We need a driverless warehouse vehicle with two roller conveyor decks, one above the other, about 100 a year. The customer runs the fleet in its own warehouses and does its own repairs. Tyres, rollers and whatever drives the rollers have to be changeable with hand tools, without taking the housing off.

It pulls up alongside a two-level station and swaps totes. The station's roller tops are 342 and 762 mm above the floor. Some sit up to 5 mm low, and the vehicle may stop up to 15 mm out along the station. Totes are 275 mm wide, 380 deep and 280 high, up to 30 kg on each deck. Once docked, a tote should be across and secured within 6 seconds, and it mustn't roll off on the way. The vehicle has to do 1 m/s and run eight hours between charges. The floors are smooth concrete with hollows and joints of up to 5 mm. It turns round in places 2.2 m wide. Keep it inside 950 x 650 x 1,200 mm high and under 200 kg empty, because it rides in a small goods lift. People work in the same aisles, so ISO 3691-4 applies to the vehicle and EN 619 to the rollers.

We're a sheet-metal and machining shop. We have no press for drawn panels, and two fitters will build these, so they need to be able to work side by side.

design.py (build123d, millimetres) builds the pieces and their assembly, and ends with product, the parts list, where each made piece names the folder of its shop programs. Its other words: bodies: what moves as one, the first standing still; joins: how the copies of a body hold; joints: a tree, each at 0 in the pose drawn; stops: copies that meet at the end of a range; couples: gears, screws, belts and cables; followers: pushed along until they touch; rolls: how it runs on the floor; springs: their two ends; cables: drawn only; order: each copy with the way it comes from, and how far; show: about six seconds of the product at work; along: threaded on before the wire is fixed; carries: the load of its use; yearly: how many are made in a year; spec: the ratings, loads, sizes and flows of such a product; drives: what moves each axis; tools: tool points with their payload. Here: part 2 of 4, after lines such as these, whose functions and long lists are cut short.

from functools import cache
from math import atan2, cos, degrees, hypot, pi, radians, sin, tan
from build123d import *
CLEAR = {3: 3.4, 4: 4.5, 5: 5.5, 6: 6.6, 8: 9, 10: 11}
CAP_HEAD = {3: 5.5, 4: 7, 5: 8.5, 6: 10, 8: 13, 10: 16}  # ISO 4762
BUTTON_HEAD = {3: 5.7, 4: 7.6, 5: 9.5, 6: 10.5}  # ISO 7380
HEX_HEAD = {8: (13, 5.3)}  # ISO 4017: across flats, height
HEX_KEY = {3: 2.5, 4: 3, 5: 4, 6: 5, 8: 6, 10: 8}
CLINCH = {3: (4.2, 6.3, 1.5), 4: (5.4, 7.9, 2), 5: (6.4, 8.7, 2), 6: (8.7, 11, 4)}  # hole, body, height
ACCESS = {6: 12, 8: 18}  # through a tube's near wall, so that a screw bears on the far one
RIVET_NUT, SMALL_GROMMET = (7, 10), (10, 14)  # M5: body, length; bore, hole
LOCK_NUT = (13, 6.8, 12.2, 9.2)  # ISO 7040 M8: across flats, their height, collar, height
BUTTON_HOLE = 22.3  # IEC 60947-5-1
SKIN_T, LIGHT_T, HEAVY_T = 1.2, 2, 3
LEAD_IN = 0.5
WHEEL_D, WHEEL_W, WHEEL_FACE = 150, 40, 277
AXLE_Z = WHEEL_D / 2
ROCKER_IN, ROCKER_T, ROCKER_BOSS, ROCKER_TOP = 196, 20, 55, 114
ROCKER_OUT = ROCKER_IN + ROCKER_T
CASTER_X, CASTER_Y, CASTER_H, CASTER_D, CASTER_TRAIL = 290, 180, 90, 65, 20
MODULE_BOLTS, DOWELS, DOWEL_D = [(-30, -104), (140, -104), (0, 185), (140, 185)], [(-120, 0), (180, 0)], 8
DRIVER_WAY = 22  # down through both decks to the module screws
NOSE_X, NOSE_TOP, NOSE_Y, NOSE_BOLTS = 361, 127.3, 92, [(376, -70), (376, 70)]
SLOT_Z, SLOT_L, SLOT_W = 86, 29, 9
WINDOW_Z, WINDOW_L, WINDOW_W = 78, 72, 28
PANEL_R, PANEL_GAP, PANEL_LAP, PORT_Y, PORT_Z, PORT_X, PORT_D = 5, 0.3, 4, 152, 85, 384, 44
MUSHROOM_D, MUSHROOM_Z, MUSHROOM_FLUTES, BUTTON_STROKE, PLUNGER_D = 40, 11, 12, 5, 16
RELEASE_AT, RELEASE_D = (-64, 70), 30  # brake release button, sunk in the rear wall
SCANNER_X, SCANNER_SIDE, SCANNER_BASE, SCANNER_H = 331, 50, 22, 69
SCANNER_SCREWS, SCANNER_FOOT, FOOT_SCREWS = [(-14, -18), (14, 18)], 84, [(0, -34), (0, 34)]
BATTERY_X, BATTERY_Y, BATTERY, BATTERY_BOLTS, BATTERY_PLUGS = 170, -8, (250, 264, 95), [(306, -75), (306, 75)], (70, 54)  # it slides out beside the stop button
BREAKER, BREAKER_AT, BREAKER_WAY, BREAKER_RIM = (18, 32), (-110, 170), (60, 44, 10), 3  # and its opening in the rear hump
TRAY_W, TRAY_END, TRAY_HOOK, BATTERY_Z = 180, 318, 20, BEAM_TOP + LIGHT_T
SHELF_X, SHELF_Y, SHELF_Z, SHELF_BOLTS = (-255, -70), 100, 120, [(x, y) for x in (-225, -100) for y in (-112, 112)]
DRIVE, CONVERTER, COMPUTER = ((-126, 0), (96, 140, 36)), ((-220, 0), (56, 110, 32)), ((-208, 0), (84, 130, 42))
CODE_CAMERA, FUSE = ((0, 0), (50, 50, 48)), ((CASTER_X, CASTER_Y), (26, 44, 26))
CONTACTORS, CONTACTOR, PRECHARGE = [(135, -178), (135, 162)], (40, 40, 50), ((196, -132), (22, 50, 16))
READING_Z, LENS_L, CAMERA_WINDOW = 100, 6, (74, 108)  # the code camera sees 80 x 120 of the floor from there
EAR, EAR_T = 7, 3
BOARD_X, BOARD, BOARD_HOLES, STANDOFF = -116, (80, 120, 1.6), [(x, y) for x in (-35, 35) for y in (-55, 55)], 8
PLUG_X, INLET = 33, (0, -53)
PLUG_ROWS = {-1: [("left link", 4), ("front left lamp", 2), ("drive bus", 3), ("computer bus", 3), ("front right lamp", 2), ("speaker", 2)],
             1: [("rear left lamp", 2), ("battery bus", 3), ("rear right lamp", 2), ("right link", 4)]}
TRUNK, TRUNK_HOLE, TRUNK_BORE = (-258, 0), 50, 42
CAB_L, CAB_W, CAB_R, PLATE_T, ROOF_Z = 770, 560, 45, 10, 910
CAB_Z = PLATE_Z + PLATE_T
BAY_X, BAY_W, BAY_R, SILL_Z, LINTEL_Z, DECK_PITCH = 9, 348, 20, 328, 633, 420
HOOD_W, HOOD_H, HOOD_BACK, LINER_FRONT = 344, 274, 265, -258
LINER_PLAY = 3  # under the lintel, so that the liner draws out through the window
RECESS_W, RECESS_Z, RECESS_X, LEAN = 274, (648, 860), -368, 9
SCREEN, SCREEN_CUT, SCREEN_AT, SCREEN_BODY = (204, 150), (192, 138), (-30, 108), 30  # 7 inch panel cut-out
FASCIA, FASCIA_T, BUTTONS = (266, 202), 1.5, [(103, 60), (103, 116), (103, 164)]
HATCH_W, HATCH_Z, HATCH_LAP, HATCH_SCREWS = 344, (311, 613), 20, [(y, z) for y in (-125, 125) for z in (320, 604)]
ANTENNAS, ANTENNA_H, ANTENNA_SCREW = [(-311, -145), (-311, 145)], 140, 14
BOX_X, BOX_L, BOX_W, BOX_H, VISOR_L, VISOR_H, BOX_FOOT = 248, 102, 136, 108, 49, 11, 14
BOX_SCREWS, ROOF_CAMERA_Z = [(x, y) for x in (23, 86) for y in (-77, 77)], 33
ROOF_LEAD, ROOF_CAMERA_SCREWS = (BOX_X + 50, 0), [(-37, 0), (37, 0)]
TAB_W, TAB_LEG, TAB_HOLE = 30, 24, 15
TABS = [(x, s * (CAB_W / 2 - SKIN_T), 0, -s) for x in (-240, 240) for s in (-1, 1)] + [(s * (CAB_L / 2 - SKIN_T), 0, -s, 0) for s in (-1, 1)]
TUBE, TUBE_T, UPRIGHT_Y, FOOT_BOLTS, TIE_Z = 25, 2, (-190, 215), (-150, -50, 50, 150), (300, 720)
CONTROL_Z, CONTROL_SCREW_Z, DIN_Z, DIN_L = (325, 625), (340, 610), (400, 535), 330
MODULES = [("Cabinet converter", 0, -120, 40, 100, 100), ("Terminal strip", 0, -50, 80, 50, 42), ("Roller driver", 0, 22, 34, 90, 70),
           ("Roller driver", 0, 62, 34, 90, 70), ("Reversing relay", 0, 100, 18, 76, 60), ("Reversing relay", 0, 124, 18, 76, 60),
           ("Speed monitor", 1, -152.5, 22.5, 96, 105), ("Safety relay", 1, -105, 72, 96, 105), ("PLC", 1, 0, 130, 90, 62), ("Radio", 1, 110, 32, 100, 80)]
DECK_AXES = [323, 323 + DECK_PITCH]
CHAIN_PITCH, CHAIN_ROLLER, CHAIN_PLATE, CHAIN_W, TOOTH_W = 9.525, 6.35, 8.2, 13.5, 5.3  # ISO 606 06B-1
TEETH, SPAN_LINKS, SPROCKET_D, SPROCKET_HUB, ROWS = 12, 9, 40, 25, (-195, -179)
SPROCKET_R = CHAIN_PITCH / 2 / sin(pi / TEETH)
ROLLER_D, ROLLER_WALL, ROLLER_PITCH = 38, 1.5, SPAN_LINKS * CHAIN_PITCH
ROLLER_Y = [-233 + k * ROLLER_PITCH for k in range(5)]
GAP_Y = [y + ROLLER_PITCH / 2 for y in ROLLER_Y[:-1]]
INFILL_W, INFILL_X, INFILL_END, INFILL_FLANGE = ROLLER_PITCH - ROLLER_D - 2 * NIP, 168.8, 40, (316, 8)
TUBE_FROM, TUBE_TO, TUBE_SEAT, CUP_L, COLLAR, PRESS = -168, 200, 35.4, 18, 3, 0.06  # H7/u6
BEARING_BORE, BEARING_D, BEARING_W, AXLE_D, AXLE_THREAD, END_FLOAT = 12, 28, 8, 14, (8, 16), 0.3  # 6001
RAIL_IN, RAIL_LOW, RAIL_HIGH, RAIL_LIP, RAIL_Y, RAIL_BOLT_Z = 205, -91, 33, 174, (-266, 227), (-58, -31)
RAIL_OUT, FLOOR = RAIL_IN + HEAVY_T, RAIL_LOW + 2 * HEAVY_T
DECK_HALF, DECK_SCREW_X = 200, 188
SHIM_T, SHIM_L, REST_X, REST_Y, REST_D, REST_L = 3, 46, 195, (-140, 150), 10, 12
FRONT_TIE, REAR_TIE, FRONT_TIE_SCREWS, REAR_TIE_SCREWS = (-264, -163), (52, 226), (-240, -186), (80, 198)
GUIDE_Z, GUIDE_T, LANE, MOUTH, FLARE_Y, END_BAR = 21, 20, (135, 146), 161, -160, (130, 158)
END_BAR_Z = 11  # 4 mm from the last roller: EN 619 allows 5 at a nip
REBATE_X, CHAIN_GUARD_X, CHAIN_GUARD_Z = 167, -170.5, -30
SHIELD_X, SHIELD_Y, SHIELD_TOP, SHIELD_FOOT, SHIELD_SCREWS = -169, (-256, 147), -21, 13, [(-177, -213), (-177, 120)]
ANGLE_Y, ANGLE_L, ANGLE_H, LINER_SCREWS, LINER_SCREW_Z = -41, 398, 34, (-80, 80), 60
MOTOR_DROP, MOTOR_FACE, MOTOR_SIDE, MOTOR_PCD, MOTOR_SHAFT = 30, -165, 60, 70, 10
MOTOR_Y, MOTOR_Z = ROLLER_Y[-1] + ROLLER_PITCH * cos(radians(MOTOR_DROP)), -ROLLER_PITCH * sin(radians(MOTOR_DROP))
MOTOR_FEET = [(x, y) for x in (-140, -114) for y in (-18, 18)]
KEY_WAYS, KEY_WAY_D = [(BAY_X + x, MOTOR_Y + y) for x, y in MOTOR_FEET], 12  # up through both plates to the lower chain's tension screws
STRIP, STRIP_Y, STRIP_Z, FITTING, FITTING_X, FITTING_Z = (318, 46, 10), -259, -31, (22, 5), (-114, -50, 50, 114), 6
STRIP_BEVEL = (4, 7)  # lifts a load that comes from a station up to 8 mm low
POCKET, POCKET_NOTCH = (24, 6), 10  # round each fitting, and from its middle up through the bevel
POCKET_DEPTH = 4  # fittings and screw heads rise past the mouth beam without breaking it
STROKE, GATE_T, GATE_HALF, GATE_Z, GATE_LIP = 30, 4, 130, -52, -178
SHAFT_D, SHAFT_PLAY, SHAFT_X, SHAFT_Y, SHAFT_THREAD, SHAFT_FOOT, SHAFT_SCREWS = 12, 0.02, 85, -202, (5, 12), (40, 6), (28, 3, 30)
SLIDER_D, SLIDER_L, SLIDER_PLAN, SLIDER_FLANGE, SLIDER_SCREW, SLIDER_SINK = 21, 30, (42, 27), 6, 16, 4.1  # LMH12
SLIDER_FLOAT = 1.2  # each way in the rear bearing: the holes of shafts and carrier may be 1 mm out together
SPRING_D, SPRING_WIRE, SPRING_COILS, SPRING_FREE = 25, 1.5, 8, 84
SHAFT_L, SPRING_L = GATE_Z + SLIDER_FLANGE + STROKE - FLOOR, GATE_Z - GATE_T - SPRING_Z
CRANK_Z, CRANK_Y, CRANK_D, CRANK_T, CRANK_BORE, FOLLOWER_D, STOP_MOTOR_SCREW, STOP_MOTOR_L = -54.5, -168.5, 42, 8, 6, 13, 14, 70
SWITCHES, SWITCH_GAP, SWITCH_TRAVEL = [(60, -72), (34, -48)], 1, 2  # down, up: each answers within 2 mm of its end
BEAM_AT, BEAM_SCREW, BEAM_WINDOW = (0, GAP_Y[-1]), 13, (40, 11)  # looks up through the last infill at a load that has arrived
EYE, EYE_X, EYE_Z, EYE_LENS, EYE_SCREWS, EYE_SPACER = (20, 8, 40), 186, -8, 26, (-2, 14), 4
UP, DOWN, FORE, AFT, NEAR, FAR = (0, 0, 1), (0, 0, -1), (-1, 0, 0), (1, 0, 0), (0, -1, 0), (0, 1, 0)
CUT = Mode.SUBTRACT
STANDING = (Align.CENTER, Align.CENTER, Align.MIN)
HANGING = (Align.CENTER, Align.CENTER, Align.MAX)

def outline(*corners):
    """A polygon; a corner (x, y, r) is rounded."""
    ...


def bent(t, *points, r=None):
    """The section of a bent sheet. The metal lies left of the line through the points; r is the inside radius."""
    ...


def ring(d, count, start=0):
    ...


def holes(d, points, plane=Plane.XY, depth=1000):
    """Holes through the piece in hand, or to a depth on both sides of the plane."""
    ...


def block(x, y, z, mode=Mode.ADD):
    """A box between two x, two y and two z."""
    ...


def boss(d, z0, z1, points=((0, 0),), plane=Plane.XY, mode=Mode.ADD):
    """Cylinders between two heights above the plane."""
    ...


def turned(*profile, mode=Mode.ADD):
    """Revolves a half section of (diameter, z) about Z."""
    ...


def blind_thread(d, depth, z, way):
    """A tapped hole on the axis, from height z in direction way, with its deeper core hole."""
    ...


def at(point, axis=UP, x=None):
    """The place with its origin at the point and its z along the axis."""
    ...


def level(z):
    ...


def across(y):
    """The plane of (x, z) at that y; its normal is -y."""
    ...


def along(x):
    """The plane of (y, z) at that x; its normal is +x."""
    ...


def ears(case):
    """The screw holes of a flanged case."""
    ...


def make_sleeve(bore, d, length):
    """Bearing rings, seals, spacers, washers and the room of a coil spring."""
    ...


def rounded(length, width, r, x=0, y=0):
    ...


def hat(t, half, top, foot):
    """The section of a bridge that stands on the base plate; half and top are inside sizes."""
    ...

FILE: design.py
def make_battery_tray():
    """The battery slides in from the rear until its front lies under the hook."""
    front, top = BATTERY_X - BATTERY[0] / 2 - 1, BATTERY_Z + BATTERY[2] + 1
    with BuildPart() as part:
        extrude(Plane.XZ * bent(LIGHT_T, (TRAY_END, BATTERY_Z), (front, BATTERY_Z), (front, top), (front + TRAY_HOOK, top)), amount=TRAY_W / 2, both=True)
        holes(CLEAR[8], BATTERY_BOLTS)
    return part.part


def make_shelf():
    with BuildPart() as part:
        extrude(along(SHELF_X[0]) * hat(LIGHT_T, SHELF_Y - LIGHT_T, SHELF_Z - LIGHT_T, SHELF_Y + 20), amount=SHELF_X[1] - SHELF_X[0], dir=AFT)
        holes(CLEAR[5], SHELF_BOLTS)
        holes(CLINCH[4][0], ears(COMPUTER))
        holes(CLINCH[3][0], [(BOARD_X + x, y) for x, y in BOARD_HOLES])
    return part.part


def make_io_board():
    with BuildPart() as part:
        with BuildSketch():
            RectangleRounded(*BOARD[:2], 3)
        extrude(amount=BOARD[2])
        holes(3.2, BOARD_HOLES)
    return part.part


def board_plugs():
    """name: (x, y, pins). JST XH, 2.5 mm pitch."""
    plugs = {}
    for s, row in PLUG_ROWS.items():
        widths = [2.5 * pins + 4 for _, pins in row]
        for k, (name, pins) in enumerate(row):
            plugs[name] = (s * PLUG_X, sum(widths[:k]) + widths[k] / 2 - sum(widths) / 2, pins)
    return plugs


def make_battery():
    length, width, height = BATTERY
    with BuildPart() as part:
        Box(length, width, height, align=STANDING)
        fillet(part.edges(), 4)
        x, z = BATTERY_PLUGS
        block((x - 48, x + 48), (width / 2, width / 2 + 14), (z - 12, z + 12))  # power, charge, CAN and wake sockets
        for x, y in BATTERY_BOLTS:
            block((length / 2 - 6, x - BATTERY_X + 9), (y - BATTERY_Y - 12, y - BATTERY_Y + 12), (0, EAR_T))
            holes(CLEAR[6], [(x - BATTERY_X, y - BATTERY_Y)])
        extrude(along(length / 2) * rounded(132, 68, 14, 0, 54), amount=6, both=True, mode=CUT)
        with BuildSketch(along(length / 2 - 6)):  # the handle, folded down in its recess
            with Locations((0, 62)):
                RectangleRounded(120, 46, 14)
                RectangleRounded(104, 30, 6, mode=CUT)
        extrude(amount=8)
        block((length / 2 - 6, length / 2 + 3), (-40, 40), (75, 87))  # its hinge
        y, z = BREAKER_AT[0] - BATTERY_Y, BREAKER_AT[1] - BATTERY_Z
        extrude(along(length / 2) * rounded(*BREAKER, 1, y, z), amount=4, dir=AFT)  # isolating breaker
        block((length / 2, length / 2 + 16), (y - 5, y + 5), (z + 3, z + 9))  # its handle
        block((length / 2, length / 2 + 24), (y - 1, y + 1), (z - 13, z - 1))  # the eye for a padlock
        holes(6.5, [(length / 2 + 18, z - 7)], across(y), 2)
    return part.part


def make_case(size, fins=0, sockets=()):
    """A bought unit with an ear at each side. sockets: (x, y, z) ranges."""
    length, width, height = size
    with BuildPart() as part:
        Box(length, width, height, align=STANDING)
        fillet(part.edges().filter_by(Axis.Z), 3)
        Box(min(length - 6, 60), width + 4 * EAR, EAR_T, align=STANDING)
        holes(CLEAR[4], ears(((0, 0), size)))
        if fins:
            with Locations((0, 0, height)), GridLocations(0, width / (fins + 1), 1, fins):
                Box(length, 4, 12, mode=CUT)
        for socket in sockets:
            block(*socket)
    return part.part


def make_servo_drive():
    return make_case(DRIVE[1], 12, [((s * 26, s * 42), (-62, 62), (30, 40)) for s in (-1, 1)])


def make_converter():
    return make_case(CONVERTER[1], 9, [((-8, 8), (-46, 46), (26, 36))])


def make_computer():
    return make_case(COMPUTER[1], 11, [((-46, -42), (-52, 52), (6, 20))] + [(x, (s * 65, s * 69), (16, 30)) for x in ((-32, -8), (8, 34)) for s in (-1, 1)])


def make_code_camera():
    with BuildPart() as part:
        add(make_case(CODE_CAMERA[1], 0, [((-8, 8), (-8, 8), (48, 54))]))
        boss(30, -LENS_L, 0)
    return part.part


def make_fuse_holder():
    return make_case(FUSE[1], 0, [((-5, 5), (s * 9, s * 19), (26, 32)) for s in (-1, 1)])


def make_contactor():
    return make_case(CONTACTOR, 0, [((-5, 5), (s * 6, s * 16), (50, 56)) for s in (-1, 1)] + [((20, 24), (-6, 6), (30, 40))])


def make_precharge_resistor():
    return make_case(PRECHARGE[1], 0, [((-3, 3), (s * 14, s * 20), (16, 22)) for s in (-1, 1)])


def make_scanner_base():
    with BuildPart() as part:
        with BuildSketch():
            RectangleRounded(SCANNER_SIDE, SCANNER_SIDE, 3)
        extrude(amount=SCANNER_BASE)
        boss(3, 0, 8, SCANNER_SCREWS, mode=CUT)
        extrude(along(SCANNER_SIDE / 2) * rounded(34, 5, 2, 0, SCANNER_BASE - 7), amount=1, both=True, mode=CUT)  # status window
    return part.part


def make_scanner_head():
    with BuildPart() as part:
        with BuildSketch(level(SCANNER_BASE)):
            RectangleRounded(SCANNER_SIDE - 1, SCANNER_SIDE - 1, 3)
        extrude(amount=1.5)
        turned((0, SCANNER_BASE), (44, SCANNER_BASE), (46, SCANNER_H, 4), (0, SCANNER_H))
    return part.part


def make_camera_bar(length, height, depth, lenses):
    with BuildPart() as part:
        with BuildSketch():
            RectangleRounded(length, height, 7)
        extrude(amount=depth)
        fillet(part.edges().group_by(Axis.Z)[-1], 2)
        for x in lenses:
            boss(10, depth - 1.5, depth, [(x, 0)], mode=CUT)
    return part.part


def make_depth_camera():
    with BuildPart() as part:
        add(make_camera_bar(90, 32, 32, (-20, 0, 20)))
        boss(4, 0, 8, [(-30, 0), (30, 0)], mode=CUT)
    return part.part


CONTACTS = (-16, 16)


def make_charge_block():
    with BuildPart() as part:
        add(make_camera_bar(90, 32, 31, ()))
        for x in CONTACTS:
            add(Pos(x, 0, 29) * make_charge_contact(), mode=CUT)
        boss(4, 0, 8, [(-30, 0), (30, 0)], mode=CUT)
    return part.part


def make_charge_contact():
    with BuildPart() as part:
        Box(24, 16, 3, align=STANDING)
        boss(6, -10, 0)
        block((-6, 6), (-6, 6), (-14, -10))  # cable lug
    return part.part


def make_optical_link():
    """z = 0 lies on the side plate; the window reaches out to the slot in the cover."""
    with BuildPart() as part:
        Box(58, 22, 16, align=HANGING)
        with BuildSketch():
            SlotOverall(SLOT_L + 3, SLOT_W + 3)
        extrude(amount=10.5)
        boss(3, -8, 0, [(-24, 0), (24, 0)], mode=CUT)
    return part.part


def make_speaker():
    with BuildPart() as part:
        turned((0, -5), (36, 0), (44, 0), (44, -6), (26, -12), (26, -20), (0, -20))
        for s in (-1, 1):
            block((s * 19, s * 29), (-5, 5), (-6, 0))
        holes(3, [(-24, 0), (24, 0)])
    return part.part


# Panel fittings: z = 0 is the panel's face, and the M22 x 1 barrel points to -z.
def make_stop_button():
    collar = MUSHROOM_Z - BUTTON_STROKE
    with BuildPart() as part:
        turned((0, -40), (20, -40), (20, -14), (22, -14), (22, 0), (29, 0), (29, collar), (0, collar))
        boss(PLUNGER_D + 0.2, 0, collar, mode=CUT)
        boss(PLUNGER_D + 2.2, -BUTTON_STROKE - 3, 0, mode=CUT)
    return part.part


def make_mushroom():
    """The stop button's moving part. Its rim is fluted for the twist that releases it."""
    d, z = MUSHROOM_D, MUSHROOM_Z
    with BuildPart() as part:
        turned((0, -2), (PLUNGER_D + 2, -2), (PLUNGER_D + 2, 0), (PLUNGER_D, 0), (PLUNGER_D, z), (d, z), (d, z + 6, 2), (d - 10, z + 9, 10), (0, z + 9))
        boss(10, z, z + 9, ring(d + 8.4, MUSHROOM_FLUTES), mode=CUT)
    return part.part


def make_push_button():
    with BuildPart() as part:
        turned((0, -36), (20, -36), (20, -14), (22, -14), (22, 0), (29, 0), (29, 7, 1.5), (24, 7), (24, 5), (22, 5), (22, 8, 1), (0, 8))
    return part.part


def make_socket():
    with BuildPart() as part:
        turned((0, -24), (20, -24), (20, -14), (22, -14), (22, 0), (28, 0), (28, 3), (25, 3), (25, 10), (20, 10), (20, 0), (0, 0))
    return part.part


def make_socket_cap():
    """Hangs on its strap from a ring that grips the socket's rim."""
    with BuildPart() as part:
        extrude(Plane.YZ * bent(1.5, (-13, 4), (-13, 17), (-20, 37)), amount=2, both=True)
        boss(17, -5, 5, [(-23, 43)], Plane.YZ)
        block((-2, 2), (-34, -29), (38, 43))
        turned((24.6, 3), (30, 3), (30, 6), (24.6, 6))
    return part.part


# ================================================================ cabinet frame
FRAME_IN = {-1: RAIL_OUT + SHIM_T, 1: RAIL_OUT}
LADDER_X = [BAY_X + s * (FRAME_IN[s] + TUBE / 2) for s in (-1, 1)]
LADDER_Y, LADDER_L = sum(UPRIGHT_Y) / 2, UPRIGHT_Y[1] - UPRIGHT_Y[0] + TUBE
UPRIGHT_Z, UPRIGHT_L = CAB_Z + TUBE, ROOF_Z - SKIN_T - CAB_Z - TUBE
CROSS_TUBE_L = LADDER_X[1] - LADDER_X[0] + TUBE
CONTROL_X = LADDER_X[0] - TUBE / 2
TAB_SCREWS = [(x + dx * TAB_HOLE, y + dy * TAB_HOLE) for x, y, dx, dy in TABS]
UPRIGHT_BOLTS = [axis + z - UPRIGHT_Z for axis in DECK_AXES for z in RAIL_BOLT_Z]
FRAME_BOLTS = [(x, LADDER_Y + y) for x in LADDER_X for y in FOOT_BOLTS]
REST_SCREWS, REST_Z = [(BAY_X + s * REST_X, y) for s in (-1, 1) for y in REST_Y], DECK_AXES[1] + RAIL_LOW - REST_D / 2


def make_cabinet_plate():
    with BuildPart() as part:
        with BuildSketch():
            RectangleRounded(CAB_L, CAB_W, CAB_R)
        extrude(amount=PLATE_T)
        holes(TRUNK_HOLE, [TRUNK])
        holes(CLEAR[10], MODULE_BOLTS)
        holes(DOWEL_D + 0.2, DOWELS)
        holes(KEY_WAY_D, KEY_WAYS)
        holes(8, FRAME_BOLTS)
        holes(4, REST_SCREWS)
        holes(CLEAR[5], TAB_SCREWS)
    return part.part


def make_tube(length):
    with BuildPart() as part:
        with BuildSketch():
            RectangleRounded(TUBE, TUBE, TUBE_T + 1)
            RectangleRounded(TUBE - 2 * TUBE_T, TUBE - 2 * TUBE_T, 1, mode=CUT)
        extrude(amount=length)
    return part.part


def make_upright():
    with BuildPart() as part:
        add(make_tube(UPRIGHT_L))
        holes(CLEAR[6], [(0, z) for z in UPRIGHT_BOLTS], Plane.YZ)
        holes(RIVET_NUT[0], [(0, REST_Z - UPRIGHT_Z)], along(TUBE / 2), 4)
        holes(ACCESS[6], [(0, z) for z in UPRIGHT_BOLTS], along(-TUBE / 2), 4)
        holes(RIVET_NUT[0], [(0, z - UPRIGHT_Z) for z in CONTROL_SCREW_Z], along(-TUBE / 2), 4)
    return part.part


def make_ladder_rail():
    with BuildPart() as part:
        add(make_tube(LADDER_L))
        holes(CLEAR[8], [(0, LADDER_L / 2 + y) for y in FOOT_BOLTS], Plane.XZ)
        holes(ACCESS[8], [(0, LADDER_L / 2 + y) for y in FOOT_BOLTS], across(TUBE / 2), 4)
    return part.part


def make_cross_tube():
    return make_tube(CROSS_TUBE_L)


def make_deck_shim():
    """Drops over both screws of an upright. It is picked from 1 to 5 mm to suit the welded frame. y = 0 is on the roller axes."""
    top = RAIL_BOLT_Z[1] + 11
    with BuildPart() as part:
        with BuildSketch():
            add(rounded(TUBE, SHIM_L, 2, 0, top - SHIM_L / 2))
            with Locations((0, RAIL_BOLT_Z[1] - SHIM_L / 2)):
                SlotCenterToCenter(SHIM_L, CLEAR[6], rotation=90, mode=CUT)
        extrude(amount=SHIM_T)
    return part.part


def make_grommet(bore, hole, length):
    rim = 2 * hole - bore
    with BuildPart() as part:
        turned((bore, 2), (rim, 2, 1), (rim, 0), (hole + 0.4, 0), (hole + 0.4, -length), (bore, -length))
    return part.part


# ================================================================ cabinet skin
def make_skin():
    with BuildPart() as part:
        with BuildSketch(level(CAB_Z)):
            RectangleRounded(CAB_L, CAB_W, CAB_R)
            RectangleRounded(CAB_L - 2 * SKIN_T, CAB_W - 2 * SKIN_T, CAB_R - SKIN_T, mode=CUT)
            with Locations((CAB_L / 2, 0)):
                Rectangle(10, 0.2, mode=CUT)  # welded seam
        extrude(amount=ROOF_Z - SKIN_T - CAB_Z)
        left, right = BAY_X - BAY_W / 2, BAY_X + BAY_W / 2
        with BuildSketch(across(-CAB_W / 2)):
            add(outline((left, SILL_Z), (right, SILL_Z), (right, LINTEL_Z, BAY_R), (left, LINTEL_Z, BAY_R)))
            Polygon((left, SILL_Z + DECK_PITCH), (right, SILL_Z + DECK_PITCH), (right, ROOF_Z), (left, ROOF_Z), align=None)
        extrude(amount=5, both=True, mode=CUT)
        with BuildSketch(along(-CAB_L / 2)):
            with Locations((0, sum(RECESS_Z) / 2)):
                RectangleRounded(RECESS_W, RECESS_Z[1] - RECESS_Z[0], 2)
            with Locations((0, sum(HATCH_Z) / 2)):
                RectangleRounded(HATCH_W - 2 * HATCH_LAP, HATCH_Z[1] - HATCH_Z[0] - 2 * HATCH_LAP, 8)
        extrude(amount=5, both=True, mode=CUT)
        holes(CLINCH[4][0], HATCH_SCREWS, along(-CAB_L / 2), 5)
    return part.part


ANTENNA_SCREWS = [(x, y + s * ANTENNA_SCREW) for x, y in ANTENNAS for s in (-1, 1)]
ROOF_BOX_SCREWS = [(BOX_X + x, y) for x, y in BOX_SCREWS]


def make_roof():
    with BuildPart() as part:
        with BuildSketch():
            RectangleRounded(CAB_L, CAB_W, CAB_R)
            with Locations((BAY_X, HOOD_BACK + 1.5)):
                Rectangle(BAY_W, CAB_W, align=(Align.CENTER, Align.MAX), mode=CUT)
        extrude(amount=SKIN_T)
        holes(12, ANTENNAS)
        holes(SMALL_GROMMET[1], [ROOF_LEAD])
        holes(CLINCH[3][0], ANTENNA_SCREWS + ROOF_BOX_SCREWS)
    return part.part


def make_skin_tab():
    """x = 0 lies on the skin, z = 0 on the cabinet plate."""
    with BuildPart() as part:
        extrude(Plane.XZ * bent(HEAVY_T, (0, TAB_LEG), (0, 0), (TAB_LEG, 0)), amount=TAB_W / 2, both=True)
        holes(CLINCH[5][0], [(TAB_HOLE, 0)])
    return part.part


def corner_relief(centre, bend_axis, flange):
    """What is trimmed from the end of a bend where two bends meet in a mitre; its edge stands square to the sheet."""
    inside, sections = BAY_R - SKIN_T, []
    for angle in range(0, 91, 15):
        out = Vector(UP) * cos(radians(angle)) + Vector(flange) * sin(radians(angle))
        start = Vector(centre) + Vector(bend_axis) * (inside * sin(radians(angle)) - 0.2)
        sections.append(Face(Wire.make_polygon([start + out * r + Vector(bend_axis) * a for r, a in ((inside - 2, 0), (BAY_R + 2, 0), (BAY_R + 2, 30), (inside - 2, 30))])))
    with BuildPart() as part:
        loft(sections)
    return part.part


HOOD_HALF, HOOD_FOOT = HOOD_W / 2, GUIDE_Z + GUIDE_T + 1
HOOD_TOP, LINER_TOP = HOOD_FOOT + HOOD_H, LINTEL_Z - LINER_PLAY - DECK_AXES[0]


def mitre(s, top):
    return s * (HOOD_HALF - BAY_R), HOOD_BACK - BAY_R, top - BAY_R


def make_bay_back(top=HOOD_TOP):
    """Closes the hood. z = 0 is on the roller axes."""
    section = bent(SKIN_T, (HOOD_BACK, HOOD_FOOT), (HOOD_BACK, top), (HOOD_BACK - BAY_R - 10, top), r=BAY_R - SKIN_T)
    with BuildPart() as part:
        extrude(Plane.YZ * section, amount=HOOD_HALF - SKIN_T, both=True)
        add([corner_relief(mitre(s, top), (s, 0, 0), FAR) for s in (-1, 1)], mode=CUT)
        split(bisect_by=across(HOOD_BACK - BAY_R), keep=Keep.BOTTOM)
    return part.part


def make_liner_back():
    return make_bay_back(LINER_TOP)


def make_bay_cover(front, top):
    """Top and sides of a bay. z = 0 is on the roller axes."""
    half, foot = HOOD_HALF, HOOD_FOOT
    section = bent(SKIN_T, (half, foot), (half, top), (-half, top), (-half, foot), r=BAY_R - SKIN_T)
    with BuildPart() as part:
        extrude(across(front) * section, amount=HOOD_BACK - SKIN_T - front, dir=FAR)
        add([corner_relief(mitre(s, top), FAR, (s, 0, 0)) for s in (-1, 1)], mode=CUT)
        block((BAY_R - half, half - BAY_R), (HOOD_BACK - BAY_R, HOOD_BACK), (foot, top + 1), CUT)
        holes(CLEAR[4], [(ANGLE_Y + y, LINER_SCREW_Z) for y in LINER_SCREWS], Plane.YZ)
    return part.part


def make_hood():
    return make_bay_cover(-CAB_W / 2, HOOD_TOP)


def make_liner():
    """Four screws free it, and it draws out through the window. That opens the lower deck, and the upper chain's tension screws."""
    return make_bay_cover(LINER_FRONT, LINER_TOP)

# The leaning face of the screen recess: x runs to the viewer's right, y up the face, z out of it.
CONSOLE = Plane((RECESS_X, 0, RECESS_Z[0]), x_dir=NEAR, z_dir=(-cos(radians(LEAN)), 0, sin(radians(LEAN))))
RECESS_TOP_X, WALL_X = RECESS_X + (RECESS_Z[1] - RECESS_Z[0]) * tan(radians(LEAN)), SKIN_T - CAB_L / 2


def console_cutouts(plane):
    with Locations(plane.location * Pos(*SCREEN_AT)):
        Box(*SCREEN_CUT, 10, mode=CUT)
    holes(BUTTON_HOLE, BUTTONS, plane, 5)


def make_recess():
    low, high = RECESS_Z
    with BuildPart() as part:
        extrude(Plane.XZ * bent(SKIN_T, (WALL_X, high), (RECESS_TOP_X, high), (RECESS_X, low), (WALL_X, low)), amount=RECESS_W / 2, both=True)
        console_cutouts(CONSOLE)
    return part.part


def make_recess_cheek():
    low, high = RECESS_Z
    with BuildPart() as part:
        extrude(outline((WALL_X, low - 3), (RECESS_X + 3, low - 3, 2), (RECESS_TOP_X + 4, high + 3, 2), (WALL_X, high + 3)), amount=SKIN_T)
    return part.part


def make_fascia():
    with BuildPart() as part:
        with BuildSketch():
            with Locations((0, SCREEN_AT[1] - 1)):
                RectangleRounded(*FASCIA, 3)
        extrude(amount=FASCIA_T)
        console_cutouts(Plane.XY)
    return part.part


SCREEN_CLAMPS = [(x, s) for x in (-60, 60) for s in (-1, 1)]


def make_screen():
    with BuildPart() as part:
        with BuildSketch():
            RectangleRounded(*SCREEN, 3)
        extrude(amount=6)
        block((-101, 101), (-52, 52), (5, 6), CUT)
        Box(SCREEN_CUT[0] - 1, SCREEN_CUT[1] - 1, SCREEN_BODY, align=HANGING)
        boss(4, -SCREEN_BODY, 8 - SCREEN_BODY, [(x, s * (SCREEN_CUT[1] / 2 - 8)) for x, s in SCREEN_CLAMPS], mode=CUT)
    return part.part


def make_screen_glass():
    with BuildPart() as part:
        block((-101, 101), (-52, 52), (5, 6))
        block((-77, 77), (-43, 43), (5.6, 6), CUT)
    return part.part


def make_screen_clamp():
    """z = 0 lies on the screen's back; the leg bears on the recess."""
    with BuildPart() as part:
        extrude(Plane.YZ * bent(LIGHT_T, (11, SCREEN_BODY - FASCIA_T - SKIN_T), (11, 0), (-6, 0), r=1), amount=6, both=True)
        holes(CLEAR[4], [(0, 0)])
    return part.part


def make_service_panel():
    with BuildPart() as part:
        with BuildSketch():
            with Locations((0, sum(HATCH_Z) / 2)):
                RectangleRounded(HATCH_W, HATCH_Z[1] - HATCH_Z[0], 5)
        extrude(amount=SKIN_T)
        holes(CLEAR[4], HATCH_SCREWS)
    return part.part


def make_roof_box():
    """x = 0 is its front, z = 0 the roof."""
    half, foot = BOX_W / 2 - SKIN_T, BOX_W / 2 + BOX_FOOT
    with BuildPart() as part:
        extrude(Plane.YZ * bent(SKIN_T, (-foot, 0), (-half, 0), (-half, BOX_H - SKIN_T), (half, BOX_H - SKIN_T), (half, 0), (foot, 0)), amount=BOX_L + VISOR_L, dir=AFT)
        block((BOX_L, BOX_L + VISOR_L), (-foot, foot), (0, BOX_H - VISOR_H), CUT)
        holes(CLEAR[3], BOX_SCREWS)
    return part.part


def box_end():
    half, top = BOX_W / 2 - SKIN_T, BOX_H - SKIN_T
    return outline((-half, 0.3), (half, 0.3), (half, top, SKIN_T + 0.1), (-half, top, SKIN_T + 0.1))


def make_roof_box_front():
    with BuildPart() as part:
        extrude(box_end(), amount=SKIN_T)
    return part.part


def make_roof_box_back():
    with BuildPart() as part:
        extrude(box_end(), amount=LIGHT_T)
        holes(CLINCH[3][0], [(x, ROOF_CAMERA_Z) for x, _ in ROOF_CAMERA_SCREWS])
        holes(12, [(0, ROOF_CAMERA_Z)])
    return part.part


def make_roof_camera():
    with BuildPart() as part:
        add(make_camera_bar(90, 24, 24, (-20, 0, 20)))
        with Locations(*[(x, y, 24) for x, y in ROOF_CAMERA_SCREWS]):
            CounterBoreHole(CLEAR[3] / 2, 3.2, 8)
    return part.part


def make_antenna():
    with BuildPart() as part:
        turned((0, 0), (38, 0), (38, 8, 1), (19, 8), (17, ANTENNA_H, 6), (0, ANTENNA_H))
        holes(CLEAR[3], [(0, -ANTENNA_SCREW), (0, ANTENNA_SCREW)])
    return part.part


# ================================================================ controls: x is the robot's -y, y its z, and z points to the front
CONTROLS = Location(Plane((CONTROL_X, 0, 0), x_dir=NEAR, z_dir=FORE))
DIN_SCREWS = [(s * (DIN_L / 2 - 10), z) for z in DIN_Z for s in (-1, 1)]
DIN_W, DIN_H = 35, 7.5  # IEC 60715


def make_control_plate():
    with BuildPart() as part:
        with BuildSketch():
            with Locations((-LADDER_Y, sum(CONTROL_Z) / 2)):
                RectangleRounded(LADDER_L, CONTROL_Z[1] - CONTROL_Z[0], 5)
        extrude(amount=LIGHT_T)
        holes(CLEAR[5], [(-y, z) for y in UPRIGHT_Y for z in CONTROL_SCREW_Z])
        holes(CLINCH[4][0], DIN_SCREWS)
    return part.part


def make_din_rail():
    with BuildPart() as part:
        section = bent(1, (-DIN_W / 2, DIN_H - 1), (-13.5, DIN_H - 1), (-13.5, 0), (13.5, 0), (13.5, DIN_H - 1), (DIN_W / 2, DIN_H - 1), r=0.5)
        extrude(Plane.YZ * section, amount=DIN_L / 2, both=True)
        holes(CLEAR[4], [(x, 0) for x, _ in DIN_SCREWS[:2]])
    return part.part


def make_module(name):
    """A unit that clips on a DIN rail, with a row of terminals above and below."""
    width, height, depth = next(m[3:] for m in MODULES if m[0] == name)
    x = (-width / 2, width / 2)
    with BuildPart() as part:
        block(x, (-height / 2, height / 2), (4, depth - 14))
        block(x, (12 - height / 2, height / 2 - 12), (4, depth))
        block(x, (-DIN_W / 2, DIN_W / 2), (DIN_H - 1, DIN_H), CUT)
        block(x, (1.5 - DIN_W / 2, DIN_W / 2 - 1.5), (0, DIN_H), CUT)
        for s in (-1, 1):
            with Locations((0, s * (height / 2 - 6), depth - 14)), GridLocations(6, 0, int(width // 6), 1):
                Cylinder(1.8, 6, mode=CUT)
    return part.part


# ================================================================ roller deck
GUIDE_SCREWS = [*GAP_Y, sum(END_BAR) / 2]
CUP_D = TUBE_SEAT + PRESS
HEAD_FROM = ROWS[0] - TOOTH_W / 2
HEAD_L = TUBE_FROM + CUP_L - HEAD_FROM
BEARING_X = [TUBE_FROM + CUP_L - BEARING_W, TUBE_TO - CUP_L]


def make_rear_rail():
    """Its upper lip is cut away over each roller, which lifts out once its two screws and its chains are off."""
    section = bent(HEAVY_T, (RAIL_LIP - 4, RAIL_LOW), (RAIL_OUT, RAIL_LOW), (RAIL_OUT, RAIL_HIGH), (RAIL_LIP, RAIL_HIGH))
    with BuildPart() as part:
        extrude(across(RAIL_Y[0]) * section, amount=RAIL_Y[1] - RAIL_Y[0], dir=FAR)
        half = (ROLLER_PITCH - INFILL_W) / 2
        for y in ROLLER_Y:
            block((RAIL_LIP, RAIL_OUT), (y - half if y > ROLLER_Y[0] else RAIL_Y[0], y + half), (RAIL_HIGH - 3 * HEAVY_T, RAIL_HIGH), CUT)
        holes(CLEAR[8], [(y, 0) for y in ROLLER_Y], Plane.YZ)
        holes(CLINCH[6][0], [(y, z) for y in UPRIGHT_Y for z in RAIL_BOLT_Z], Plane.YZ)
        holes(CLINCH[5][0], [(DECK_SCREW_X, y) for y in GUIDE_SCREWS], level(RAIL_HIGH), 5)
        holes(CLEAR[5], [(DECK_SCREW_X, y) for y in FRONT_TIE_SCREWS + REAR_TIE_SCREWS], level(RAIL_LOW), 5)
    return part.part


def make_front_rail():
    with BuildPart() as part:
        add(make_rear_rail())
        mirror(about=Plane.YZ, mode=Mode.REPLACE)
        holes(CLEAR[5], SHIELD_SCREWS, level(RAIL_LOW), 5)
    return part.part


def tie(ys, tops, screws, inner, shield_screw):
    """A channel between the rails. Its flange at y = inner stops short of the chain shield."""
    under = FLOOR - HEAVY_T
    extrude(Plane.YZ * bent(HEAVY_T, (ys[0], tops[0]), (ys[0], under), (ys[1], under), (ys[1], tops[1])), amount=DECK_HALF, both=True)
    block((-DECK_HALF, SHIELD_X + 4), (inner - 7, inner + 7), (under, 0), CUT)
    holes(CLINCH[5][0], [(s * DECK_SCREW_X, y) for y in screws for s in (-1, 1)])
    holes(3, [shield_screw])


def make_mouth_tie():
    """Carries the load stop. The ears of its front flange close the ends of the mouth and of the chain case, and carry the mouth beam."""
    back = across(FRONT_TIE[1])
    with BuildPart() as part:
        tie(FRONT_TIE, (RAIL_HIGH, -27), FRONT_TIE_SCREWS, FRONT_TIE[1], SHIELD_SCREWS[0])
        block((-MOUTH, MOUTH), (FRONT_TIE[0] - 1, STRIP_Y), (STRIP_Z - 3, GUIDE_Z), CUT)
        block((-REBATE_X - 1, REBATE_X + 1), (FRONT_TIE[0] - 1, STRIP_Y), (GUIDE_Z - 0.5, RAIL_HIGH), CUT)  # under the guides
        holes(CLEAR[5], [(s * SHAFT_X + x, SHAFT_Y + y) for s in (-1, 1) for x, y in ring(*SHAFT_SCREWS)])
        holes(CLEAR[3], [(s * EYE_X, z) for s in (-1, 1) for z in EYE_SCREWS], across(FRONT_TIE[0]), 5)
        holes(12.5, [(0, CRANK_Z)], back, 5)
        holes(CLEAR[3], [(s * STOP_MOTOR_SCREW, CRANK_Z) for s in (-1, 1)], back, 5)
        holes(8, SWITCHES, back, 5)
        holes(7, [(s * STOP_MOTOR_SCREW, CRANK_Z) for s in (-1, 1)], across(FRONT_TIE[0]), 5)  # ways for the driver
        holes(FOLLOWER_D - 3, [(0, FOLLOWER_Z)], across(FRONT_TIE[0]), 5)
    return part.part


def make_motor_tie():
    """The ear of its far flange closes the end of the chain case."""
    low = FLOOR + 17
    with BuildPart() as part:
        tie(REAR_TIE, (low, GUIDE_Z), REAR_TIE_SCREWS, REAR_TIE[0], SHIELD_SCREWS[1])
        block((-MOUTH, DECK_HALF), (REAR_TIE[1] - 5, REAR_TIE[1]), (low, GUIDE_Z), CUT)
        holes(3, [(BEAM_AT[0] + s * BEAM_SCREW, BEAM_AT[1]) for s in (-1, 1)])
        holes(DRIVER_WAY, [(x - BAY_X, y) for x, y in MODULE_BOLTS if y > 0])
        with BuildSketch(level(FLOOR)):
            with Locations(*[(x, MOTOR_Y + y) for x, y in MOTOR_FEET]):
                SlotCenterToCenter(6, CLEAR[5], rotation=90)  # to tension the chain
        extrude(amount=-HEAVY_T, mode=CUT)
    return part.part


def make_motor_bracket():
    outer = MOTOR_FACE - HEAVY_T
    with BuildPart() as part:
        extrude(Plane.XZ * bent(HEAVY_T, (outer, MOTOR_Z + 34), (outer, FLOOR), (MOTOR_FEET[-1][0] + 12, FLOOR)), amount=33, both=True)
        holes(CLINCH[5][0], MOTOR_FEET)
        holes(24.5, [(0, MOTOR_Z)], Plane.YZ)
        holes(CLEAR[5], [(y, MOTOR_Z + z) for y, z in ring(MOTOR_PCD, 4, 45)], Plane.YZ)
    return part.part


def make_roller_tube():
    length = TUBE_TO - TUBE_FROM
    with BuildPart() as part:
        add(make_sleeve(ROLLER_D - 2 * ROLLER_WALL, ROLLER_D, length))
        boss(TUBE_SEAT, 0, CUP_L + 1, mode=CUT)
        boss(TUBE_SEAT, length - CUP_L - 1, length, mode=CUT)
    return part.part


def bearing_cup(z):
    """The half section of a roller's end from its collar at z inward: spigot, bearing seat and bore.
    Round the bearing the spigot is only a pilot, so that the tube's grip doesn't close the raceway."""
    end, c, pilot, seat = z + CUP_L, LEAD_IN, TUBE_SEAT - 0.05, BEARING_D - 0.01  # M7
    return [(ROLLER_D, z), (CUP_D, z), (CUP_D, end - BEARING_W - 1), (pilot, end - BEARING_W), (pilot, end - 1), (pilot - 1, end), (seat + 2 * c, end), (seat, end - c), (seat, end - BEARING_W),
            (23, end - BEARING_W), (23, end - BEARING_W - 1), (BEARING_BORE + 1, end - BEARING_W - 1), (BEARING_BORE + 1, 0)]


def tooth_gap():
    """The gap for one chain roller, on +x."""
    seat = CHAIN_ROLLER / 2 + 0.05
    with BuildSketch() as sketch:
        with BuildLine():
            root = CenterArc((SPROCKET_R, 0), seat, 120, 120)
            flanks = [PolarLine(root @ end, 7, angle=angle) for end, angle in ((0, 30), (1, -30))]
            Line(flanks[0] @ 1, flanks[1] @ 1)
        make_face()
    return sketch.sketch


def cut_teeth(z0, z1):
    for k in range(TEETH):
        extrude(level(z0) * Rot(0, 0, 360 * k / TEETH) * tooth_gap(), amount=z1 - z0, dir=UP, mode=CUT)


def tooth_row(z):
    return [(SPROCKET_HUB, z), (SPROCKET_D, z), (SPROCKET_D, z + TOOTH_W), (SPROCKET_HUB, z + TOOTH_W)]


def make_sprocket_head():
    second, collar = ROWS[1] - ROWS[0], TUBE_FROM - HEAD_FROM
    with BuildPart() as part:
        turned(*tooth_row(0)[1:], *tooth_row(second), (SPROCKET_HUB, collar - COLLAR), (ROLLER_D, collar - COLLAR), *bearing_cup(collar))
        cut_teeth(0, second + TOOTH_W)
    return part.part


def make_end_cap():
    with BuildPart() as part:
        turned((ROLLER_D - 1, 0), (ROLLER_D, LEAD_IN), *bearing_cup(COLLAR))
    return part.part


AXLE_ENDS = (RAIL_IN + BEARING_X[0] + BEARING_W, RAIL_IN - BEARING_X[1] + END_FLOAT)


def axle_end(length):
    """The half section from an end to its shoulder. The inner rings stand still, so they slide on."""
    d = BEARING_BORE - 0.01  # g6
    return [(d - 2 * LEAD_IN, 0), (d, LEAD_IN), (d, length), (AXLE_D, length)]


def make_roller_axle():
    with BuildPart() as part:
        turned((0, 0), *axle_end(AXLE_ENDS[0]), *[(d, 2 * RAIL_IN - z) for d, z in axle_end(AXLE_ENDS[1])[::-1]], (0, 2 * RAIL_IN))
        blind_thread(*AXLE_THREAD, 0, 1)
        blind_thread(*AXLE_THREAD, 2 * RAIL_IN, -1)
    return part.part


def make_motor_sprocket():
    with BuildPart() as part:
        turned((MOTOR_SHAFT, 0), *tooth_row(0)[1:], (SPROCKET_HUB, 20), (MOTOR_SHAFT, 20))
        cut_teeth(0, TOOTH_W)
        boss(5, 0, SPROCKET_HUB, [(0, 15)], Plane.YZ, CUT)
    return part.part


def make_chain():
    """One loop of 30 links round two sprockets, at x = 0 and one roller pitch on."""
    half, inner = CHAIN_PLATE / 2, TOOTH_W / 2 + 0.2
    pins = [(k * CHAIN_PITCH, s * SPROCKET_R) for k in range(2, SPAN_LINKS - 1) for s in (-1, 1)]
    with BuildPart() as part:
        with BuildSketch():
            with Locations((ROLLER_PITCH / 2, 0)):
                SlotCenterToCenter(ROLLER_PITCH, 2 * (SPROCKET_R + half))
                SlotCenterToCenter(ROLLER_PITCH, SPROCKET_HUB + 0.1, mode=CUT)
                Rectangle(ROLLER_PITCH - 2 * CHAIN_PITCH, 2 * (SPROCKET_R - half), mode=CUT)
        extrude(amount=inner + 2.4, both=True)
        block((-30, ROLLER_PITCH + 30), (-30, 30), (-inner, inner), CUT)
        boss(CHAIN_ROLLER, -inner, inner, pins)
        boss(3.3, -CHAIN_W / 2, CHAIN_W / 2, pins)
    return part.part


def make_deck_motor():
    """z = 0 is the gearhead's face."""
    with BuildPart() as part:
        with BuildSketch():
            RectangleRounded(MOTOR_SIDE, MOTOR_SIDE, 5)
        extrude(amount=-48)
        boss(MOTOR_SIDE - 2, -100, -48)
        boss(24, 0, 2.5)
        boss(MOTOR_SHAFT + 0.05, -20, 3, mode=CUT)
        boss(5, -10, 0, ring(MOTOR_PCD, 4, 45), mode=CUT)
    return part.part


def make_output_shaft(d, inside, length):
    """A gearmotor's shaft, with a flat toward +x."""
    with BuildPart() as part:
        boss(d, -inside, length)
        block((d / 2 - 0.5, d), (-d, d), (5, length), CUT)
    return part.part


def make_chain_guard():
    """A comb between the rollers and the chains, clamped under the front guide."""
    section = bent(SKIN_T, (-DECK_HALF, RAIL_HIGH), (CHAIN_GUARD_X, RAIL_HIGH), (CHAIN_GUARD_X, CHAIN_GUARD_Z))
    near, far = FRONT_TIE[0] + HEAVY_T + 1, REAR_TIE[1] - HEAVY_T - 1
    with BuildPart() as part:
        extrude(across(near) * section, amount=far - near, dir=FAR)
        block((-DECK_HALF, 0), (SHIELD_Y[1], far), (CHAIN_GUARD_Z, MOTOR_Z + 37), CUT)  # over the motor bracket
        with BuildSketch(along(CHAIN_GUARD_X)):
            with Locations(*[(y, CHAIN_GUARD_Z / 2) for y in ROLLER_Y]):
                SlotCenterToCenter(-CHAIN_GUARD_Z, ROLLER_D + 3, rotation=90)
        extrude(amount=3, both=True, mode=CUT)
        holes(CLEAR[5], [(-DECK_SCREW_X, y) for y in GUIDE_SCREWS], level(RAIL_HIGH), 5)
    return part.part


def make_chain_shield():
    """Closes the chain case under the rollers."""
    section = bent(SKIN_T, (SHIELD_X, SHIELD_TOP), (SHIELD_X, FLOOR + SKIN_T), (SHIELD_X - SHIELD_FOOT, FLOOR + SKIN_T))
    with BuildPart() as part:
        extrude(across(SHIELD_Y[0]) * section, amount=SHIELD_Y[1] - SHIELD_Y[0], dir=FAR)
        holes(CLEAR[3], SHIELD_SCREWS)
    return part.part


REBATE_Z = {-1: RAIL_HIGH + SKIN_T, 1: RAIL_HIGH}  # on the chain guard, on the rear rail
DRIVER_WAYS = [(x - BAY_X, y - GAP_Y[1]) for x, y in MODULE_BOLTS if y < 0]


def infill():
    """Closes the gap between two rollers at the height of their axes, so that no finger reaches a nip under them.
    Its ends lie on the rails, under the guides."""
    (length, depth), half, x = INFILL_FLANGE, INFILL_W / 2, INFILL_X
    strap = bent(SKIN_T, (-DECK_HALF, REBATE_Z[-1]), (-x, REBATE_Z[-1]), (-x, 0), (x, 0), (x, REBATE_Z[1]), (DECK_HALF, REBATE_Z[1]))
    extrude(Plane.XZ * strap, amount=INFILL_END / 2, both=True)
    for s in (-1, 1):  # makes room for the flanges' bends, and leaves a relief slit at each end of them
        block((-length / 2 - SKIN_T, length / 2 + SKIN_T), (s * (half - 3 * SKIN_T), s * half), (-depth, depth), CUT)
    extrude(Plane.YZ * bent(SKIN_T, (half, -depth), (half, SKIN_T), (-half, SKIN_T), (-half, -depth)), amount=length / 2, both=True)
    holes(CLEAR[5], [(s * DECK_SCREW_X, 0) for s in (-1, 1)])


def make_roller_infill():
    """The slot is the load sensor's window, too narrow for a finger."""
    with BuildPart() as part:
        infill()
        with BuildSketch():
            with Locations((BEAM_AT[0], 0)):
                SlotOverall(*BEAM_WINDOW)
        extrude(amount=SKIN_T, mode=CUT)
    return part.part


def make_access_infill():
    """Lets the long driver through to the module screws. Its holes are then plugged."""
    with BuildPart() as part:
        infill()
        holes(DRIVER_WAY, DRIVER_WAYS)
    return part.part


def make_blanking_plug():
    with BuildPart() as part:
        turned((0, 1.5), (DRIVER_WAY + 4, 1.5, 1), (DRIVER_WAY + 4, 0), (DRIVER_WAY + 0.4, 0), (DRIVER_WAY + 0.4, -4), (DRIVER_WAY - 1, -5), (DRIVER_WAY - 4, -5), (DRIVER_WAY - 4, 0), (0, 0))
    return part.part


def make_guide(lane, s):
    """z = 0 is on the roller axes; s tells the side."""
    with BuildPart() as part:
        plan = [(MOUTH, RAIL_Y[0]), (DECK_HALF, RAIL_Y[0]), (DECK_HALF, END_BAR[0]), (lane, END_BAR[0]), (lane, FLARE_Y), (MOUTH, RAIL_Y[0] + 8)]
        extrude(level(GUIDE_Z) * outline(*[(s * x, y) for x, y in plan]), amount=GUIDE_T, dir=UP)
        block((s * REBATE_X, s * RAIL_OUT), RAIL_Y, (GUIDE_Z, REBATE_Z[s] + SKIN_T), CUT)  # it lies on the infills
        holes(CLEAR[6], [(s * DECK_SCREW_X, y) for y in GUIDE_SCREWS[:-1]])
    return part.part


def make_front_guide():
    return make_guide(LANE[0], -1)


def make_rear_guide():
    return make_guide(LANE[1], 1)


def make_end_bar():
    with BuildPart() as part:
        block((-DECK_HALF, DECK_HALF), END_BAR, (END_BAR_Z, GUIDE_Z + GUIDE_T))
        for s in (-1, 1):
            block((s * REBATE_X, s * RAIL_OUT), RAIL_Y, (END_BAR_Z, REBATE_Z[s]), CUT)
        holes(CLEAR[6], [(s * DECK_SCREW_X, GUIDE_SCREWS[-1]) for s in (-1, 1)])
    return part.part


def make_liner_angle():
    """Holds a guide down, and carries the liner or the hood. It has the holes for either side."""
    x, z = HOOD_W / 2, GUIDE_Z + GUIDE_T
    with BuildPart() as part:
        extrude(Plane.XZ * bent(LIGHT_T, (x, z + ANGLE_H), (x, z), (DECK_HALF, z)), amount=ANGLE_L / 2, both=True)
        holes(CLEAR[5], [(DECK_SCREW_X, y) for y in sorted({s * (y - ANGLE_Y) for y in GUIDE_SCREWS for s in (-1, 1)})])
        holes(CLINCH[4][0], [(y, LINER_SCREW_Z) for y in LINER_SCREWS], Plane.YZ)
    return part.part


# ================================================================ load stop
FOLLOWER_Z, SWITCH_REACH = CRANK_Z - STROKE / 2, FRONT_TIE[1] - GATE_LIP - SWITCH_GAP


def make_stop_carrier():
    """The crank's follower bears on the floor of the window in its rear lip, which is open above so that a blocked stop yields.
    Its front is as long as the strip, and stands 3 mm from the first roller."""
    (down_x, down_z), (up_x, _) = SWITCHES
    section = bent(GATE_T, (STRIP_Y, STRIP_Z + STRIP[1] - 2), (STRIP_Y, GATE_Z - GATE_T), (GATE_LIP - GATE_T, GATE_Z - GATE_T), (GATE_LIP - GATE_T, FLOOR + 3))
    with BuildPart() as part:
        extrude(Plane.YZ * section, amount=STRIP[0] / 2, both=True)
        for s in (-1, 1):
            block((s * GATE_HALF, s * DECK_HALF), (STRIP_Y, GATE_LIP), (FLOOR, STRIP_Z), CUT)
        block((-24, up_x + 10), (GATE_LIP - 22, GATE_LIP), (FOLLOWER_Z - FOLLOWER_D / 2, GATE_Z), CUT)  # the bar under it rises before the upper switch
        block((down_x - 10, GATE_HALF), (GATE_LIP - GATE_T, GATE_LIP), (FLOOR, down_z - SWITCH_TRAVEL), CUT)  # this edge leaves the lower switch
        block((-GATE_HALF, 10 - down_x), (GATE_LIP - GATE_T, GATE_LIP), (FLOOR, down_z - SWITCH_TRAVEL), CUT)  # over the shaft's foot
        holes(SLIDER_D + 0.5, [(s * SHAFT_X, SHAFT_Y) for s in (-1, 1)])
        holes(4, [(s * SHAFT_X + k * SLIDER_SCREW, SHAFT_Y) for s in (-1, 1) for k in (-1, 1)])
        holes(4, [(x, FITTING_Z) for x in FITTING_X], across(STRIP_Y), 5)
    return part.part


def strip_section():
    (_, height, thick), (drop, run) = STRIP, STRIP_BEVEL
    return [(0, 0), (height, 0), (height, thick - run), (height - drop, thick), (0, thick)]


def fitting_pocket():
    """Its origin is on the fitting's screw."""
    with BuildSketch() as sketch:
        SlotOverall(*POCKET)
        with Locations((0, POCKET_NOTCH / 2)):
            SlotOverall(2 * POCKET_NOTCH, POCKET_NOTCH, rotation=90)
    return sketch.sketch


def make_mouth_strip():
    """Reaches below the sill even when raised, so that no gap opens for a finger."""
    places = [(x, FITTING_Z - STRIP_Z) for x in FITTING_X]
    with BuildPart() as part:
        extrude(Plane.YZ * outline(*strip_section()), amount=STRIP[0] / 2, both=True)
        with BuildSketch(level(STRIP[2])):
            with Locations(*places):
                add(fitting_pocket())
        extrude(amount=-POCKET_DEPTH, mode=CUT)
        holes(CLEAR[4], places)
    return part.part


def make_fitting():
    with BuildPart() as part:
        with BuildSketch():
            RectangleRounded(*FITTING, 1.5)
            Circle(4.5)
        extrude(amount=LIGHT_T)
        holes(CLEAR[4], [(0, 0)])
    return part.part


def shaft_profile(stock=0):
    """From the top down to the rim of the foot; stock: left on the diameter for grinding."""
    d, c, (foot_d, foot) = SHAFT_D - SHAFT_PLAY, LEAD_IN, SHAFT_FOOT
    return [(d - 2 * c, SHAFT_L), (d + stock, SHAFT_L - c - stock / 2), (d + stock, foot + 1.5 - stock / 2), (d + 3, foot), (foot_d, foot)]


def make_stop_shaft():
    """Its foot leads a knock of 600 N on the raised stop into the tie."""
    with BuildPart() as part:
        turned((0, SHAFT_L), *shaft_profile(), (SHAFT_FOOT[0], 0), (0, 0))
        blind_thread(*SHAFT_THREAD, SHAFT_L, -1)
        holes(5, ring(*SHAFT_SCREWS))
    return part.part


def make_slider(floating=False):
    """The front bearing locates the stop. The rear one has an oblong liner: it takes knocks, but leaves the shafts' spacing free."""
    with BuildPart() as part:
        with BuildSketch():
            SlotOverall(*SLIDER_PLAN)
        extrude(amount=SLIDER_FLANGE)
        boss(SLIDER_D, SLIDER_FLANGE - SLIDER_L, 0)
        bore = SHAFT_D + 0.04
        with BuildSketch():
            if floating:
                SlotCenterToCenter(2 * SLIDER_FLOAT, bore)
            else:
                Circle(bore / 2)
        extrude(amount=SLIDER_L, both=True, mode=CUT)
        with Locations(*[(s * SLIDER_SCREW, 0, SLIDER_FLANGE) for s in (-1, 1)]):
            CounterBoreHole(CLEAR[4] / 2, 3.75, SLIDER_SINK)
    return part.part


def make_stop_spring():
    return make_sleeve(SPRING_D - 2 * SPRING_WIRE, SPRING_D, SPRING_L)


def make_crank():
    c = LEAD_IN
    with BuildPart() as part:
        turned((CRANK_BORE, 0), (CRANK_D - 2 * c, 0), (CRANK_D, c), (CRANK_D, CRANK_T - c), (CRANK_D - 2 * c, CRANK_T), (CRANK_BORE, CRANK_T))
        holes(5, [(-STROKE / 2, 0)])
        boss(4, 0, CRANK_D, [(0, CRANK_T / 2)], Plane.YZ, CUT)
    return part.part


def make_follower():
    with BuildPart() as part:
        boss(5, -7, 0)
        boss(8, 0, 0.5)
        boss(FOLLOWER_D, 0.5, 9.5)
    return part.part


def make_stop_motor():
    with BuildPart() as part:
        boss(37, -27, 0)
        boss(33, -STOP_MOTOR_L, -27)
        boss(12, 0, 4)
        boss(CRANK_BORE + 0.03, -10, 4, mode=CUT)
        boss(3, -6, 0, [(-STOP_MOTOR_SCREW, 0), (STOP_MOTOR_SCREW, 0)], mode=CUT)
    return part.part


def make_end_switch():
    """M8 x 1 barrel with its lock nut."""
    with BuildPart() as part:
        boss(8, -22, SWITCH_REACH)
        with BuildSketch():
            RegularPolygon(6.5, 6, major_radius=False)
        extrude(amount=-4)
    return part.part


def make_beam_sensor():
    with BuildPart() as part:
        Box(18, 14, 24, align=STANDING)
        Box(2 * BEAM_SCREW + 7, 14, 3, align=STANDING)
        boss(9, 24, 25)
        holes(CLEAR[3], [(-BEAM_SCREW, 0), (BEAM_SCREW, 0)])
    return part.part


def make_mouth_eye():
    """Emitter or receiver of the mouth beam. It looks toward +x, and z = 0 is on the roller axes."""
    with BuildPart() as part:
        with Locations((0, 0, EYE_Z)):
            Box(*EYE, align=STANDING)
        boss(4, 0, EYE[0] / 2 + 0.5, [(0, EYE_LENS)], Plane.YZ)
        holes(3, [(0, z) for z in EYE_SCREWS], Plane.XZ)
    return part.part


# ================================================================ standard parts
@cache
def make_screw(name):
    """By its standard and size, such as ISO4762 M4x12."""
    standard, size = name.split(" M")
    d, length = map(int, size.split("x"))
    tip = min(0.12 * d, 0.6)
    shank = [(0, -length), (d - 2 * tip, -length), (d, tip - length)]
    if standard == "ISO4017":
        flats, height = HEX_HEAD[d]
        with BuildPart() as part:
            with BuildSketch():
                RegularPolygon(flats / 2, 6, major_radius=False)
            extrude(amount=height)
            turned((0, 0), (flats, 0), (flats + 3, 1.2), (flats + 3, height - 1.2), (flats, height), (0, height), mode=Mode.INTERSECT)
            turned(*shank, (d, 0), (0, 0))
        return part.part
    head, key, top = {
        "ISO4762": lambda: ([(d, 0), (CAP_HEAD[d], 0), (CAP_HEAD[d], 0.9 * d), (CAP_HEAD[d] - 0.18 * d, d)], HEX_KEY[d], d),
        "ISO7380": lambda: ([(d, 0), (BUTTON_HEAD[d], 0), (BUTTON_HEAD[d], 0.08 * d), (0.9 * BUTTON_HEAD[d], 0.22 * d), (0.77 * d, 0.55 * d)], 0.6 * d, 0.55 * d),
        "ISO10642": lambda: ([(d, -0.62 * d), (2.24 * d, 0)], 0.6 * d, 0),
        "ISO4026": lambda: ([(d, 0)], d / 2, 0),
    }[standard]()
    with BuildPart() as part:
        turned(*shank, *head, (0, top))
        with BuildSketch(level(top)):
            RegularPolygon(key / 2, 6, major_radius=False)
        extrude(amount=-0.4 * d, mode=CUT)
    return part.part


def make_clinch_nut(d):
    hole, body, height = CLINCH[d]
    with BuildPart() as part:
        turned((d, -0.9), (hole, -0.9), (hole, 0), (body, 0), (body, height), (d, height))
    return part.part


def make_lock_nut():
    flats, hexagon, collar, height = LOCK_NUT
    with BuildPart() as part:
        with BuildSketch():
            RegularPolygon(flats / 2, 6, major_radius=False)
        extrude(amount=hexagon)
        boss(collar, hexagon, height)
        Hole(4)
    return part.part


def make_dowel(length):
    with BuildPart() as part:
        boss(DOWEL_D, 0, length)
        chamfer(part.edges().filter_by(GeomType.CIRCLE), 0.8)
    return part.part


# ================================================================ places
SIDES = (-1, 1)  # left (the loading side), right
HALF_TURN = Rot(0, 0, 180)
FLANKS = [Location(), HALF_TURN]  # what is drawn on the left side, and again on the right
ENDS = [HALF_TURN, Location()]  # what is drawn at the rear: front, rear
AXLES = [at((0, s * ROCKER_OUT, AXLE_Z), (0, s, 0), (-s, 0, 0)) for s in SIDES]
SERVOS = [axle * Pos(0, 0, -ROCKER_T) for axle in AXLES]
WHEELS = [axle * Pos(0, 0, WHEEL_FACE - ROCKER_OUT) for axle in AXLES]
CASTERS = [Pos(x, s * CASTER_Y, 0) for x in (-CASTER_X, CASTER_X) for s in SIDES]
NOSES = [end * at((NOSE_X, 0, WINDOW_Z), AFT) for end in ENDS]
PORTS = [end * at((PORT_X, PORT_Y, PORT_Z), AFT) for end in ENDS]
RELEASE = at((NOSE_X, *RELEASE_AT), AFT)
SCANNER = HALF_TURN * Pos(SCANNER_X, 0, NOSE_TOP + HEAVY_T)
DECKS = [Pos(BAY_X, 0, z) for z in DECK_AXES]

ROLLERS = [deck * at((0, y, 0), AFT) for deck in DECKS for y in ROLLER_Y]
DECK_MOTORS = [deck * at((MOTOR_FACE, MOTOR_Y, MOTOR_Z), FORE) for deck in DECKS]
SPROCKETS = [deck * at((HEAD_FROM, MOTOR_Y, MOTOR_Z), AFT) for deck in DECKS]
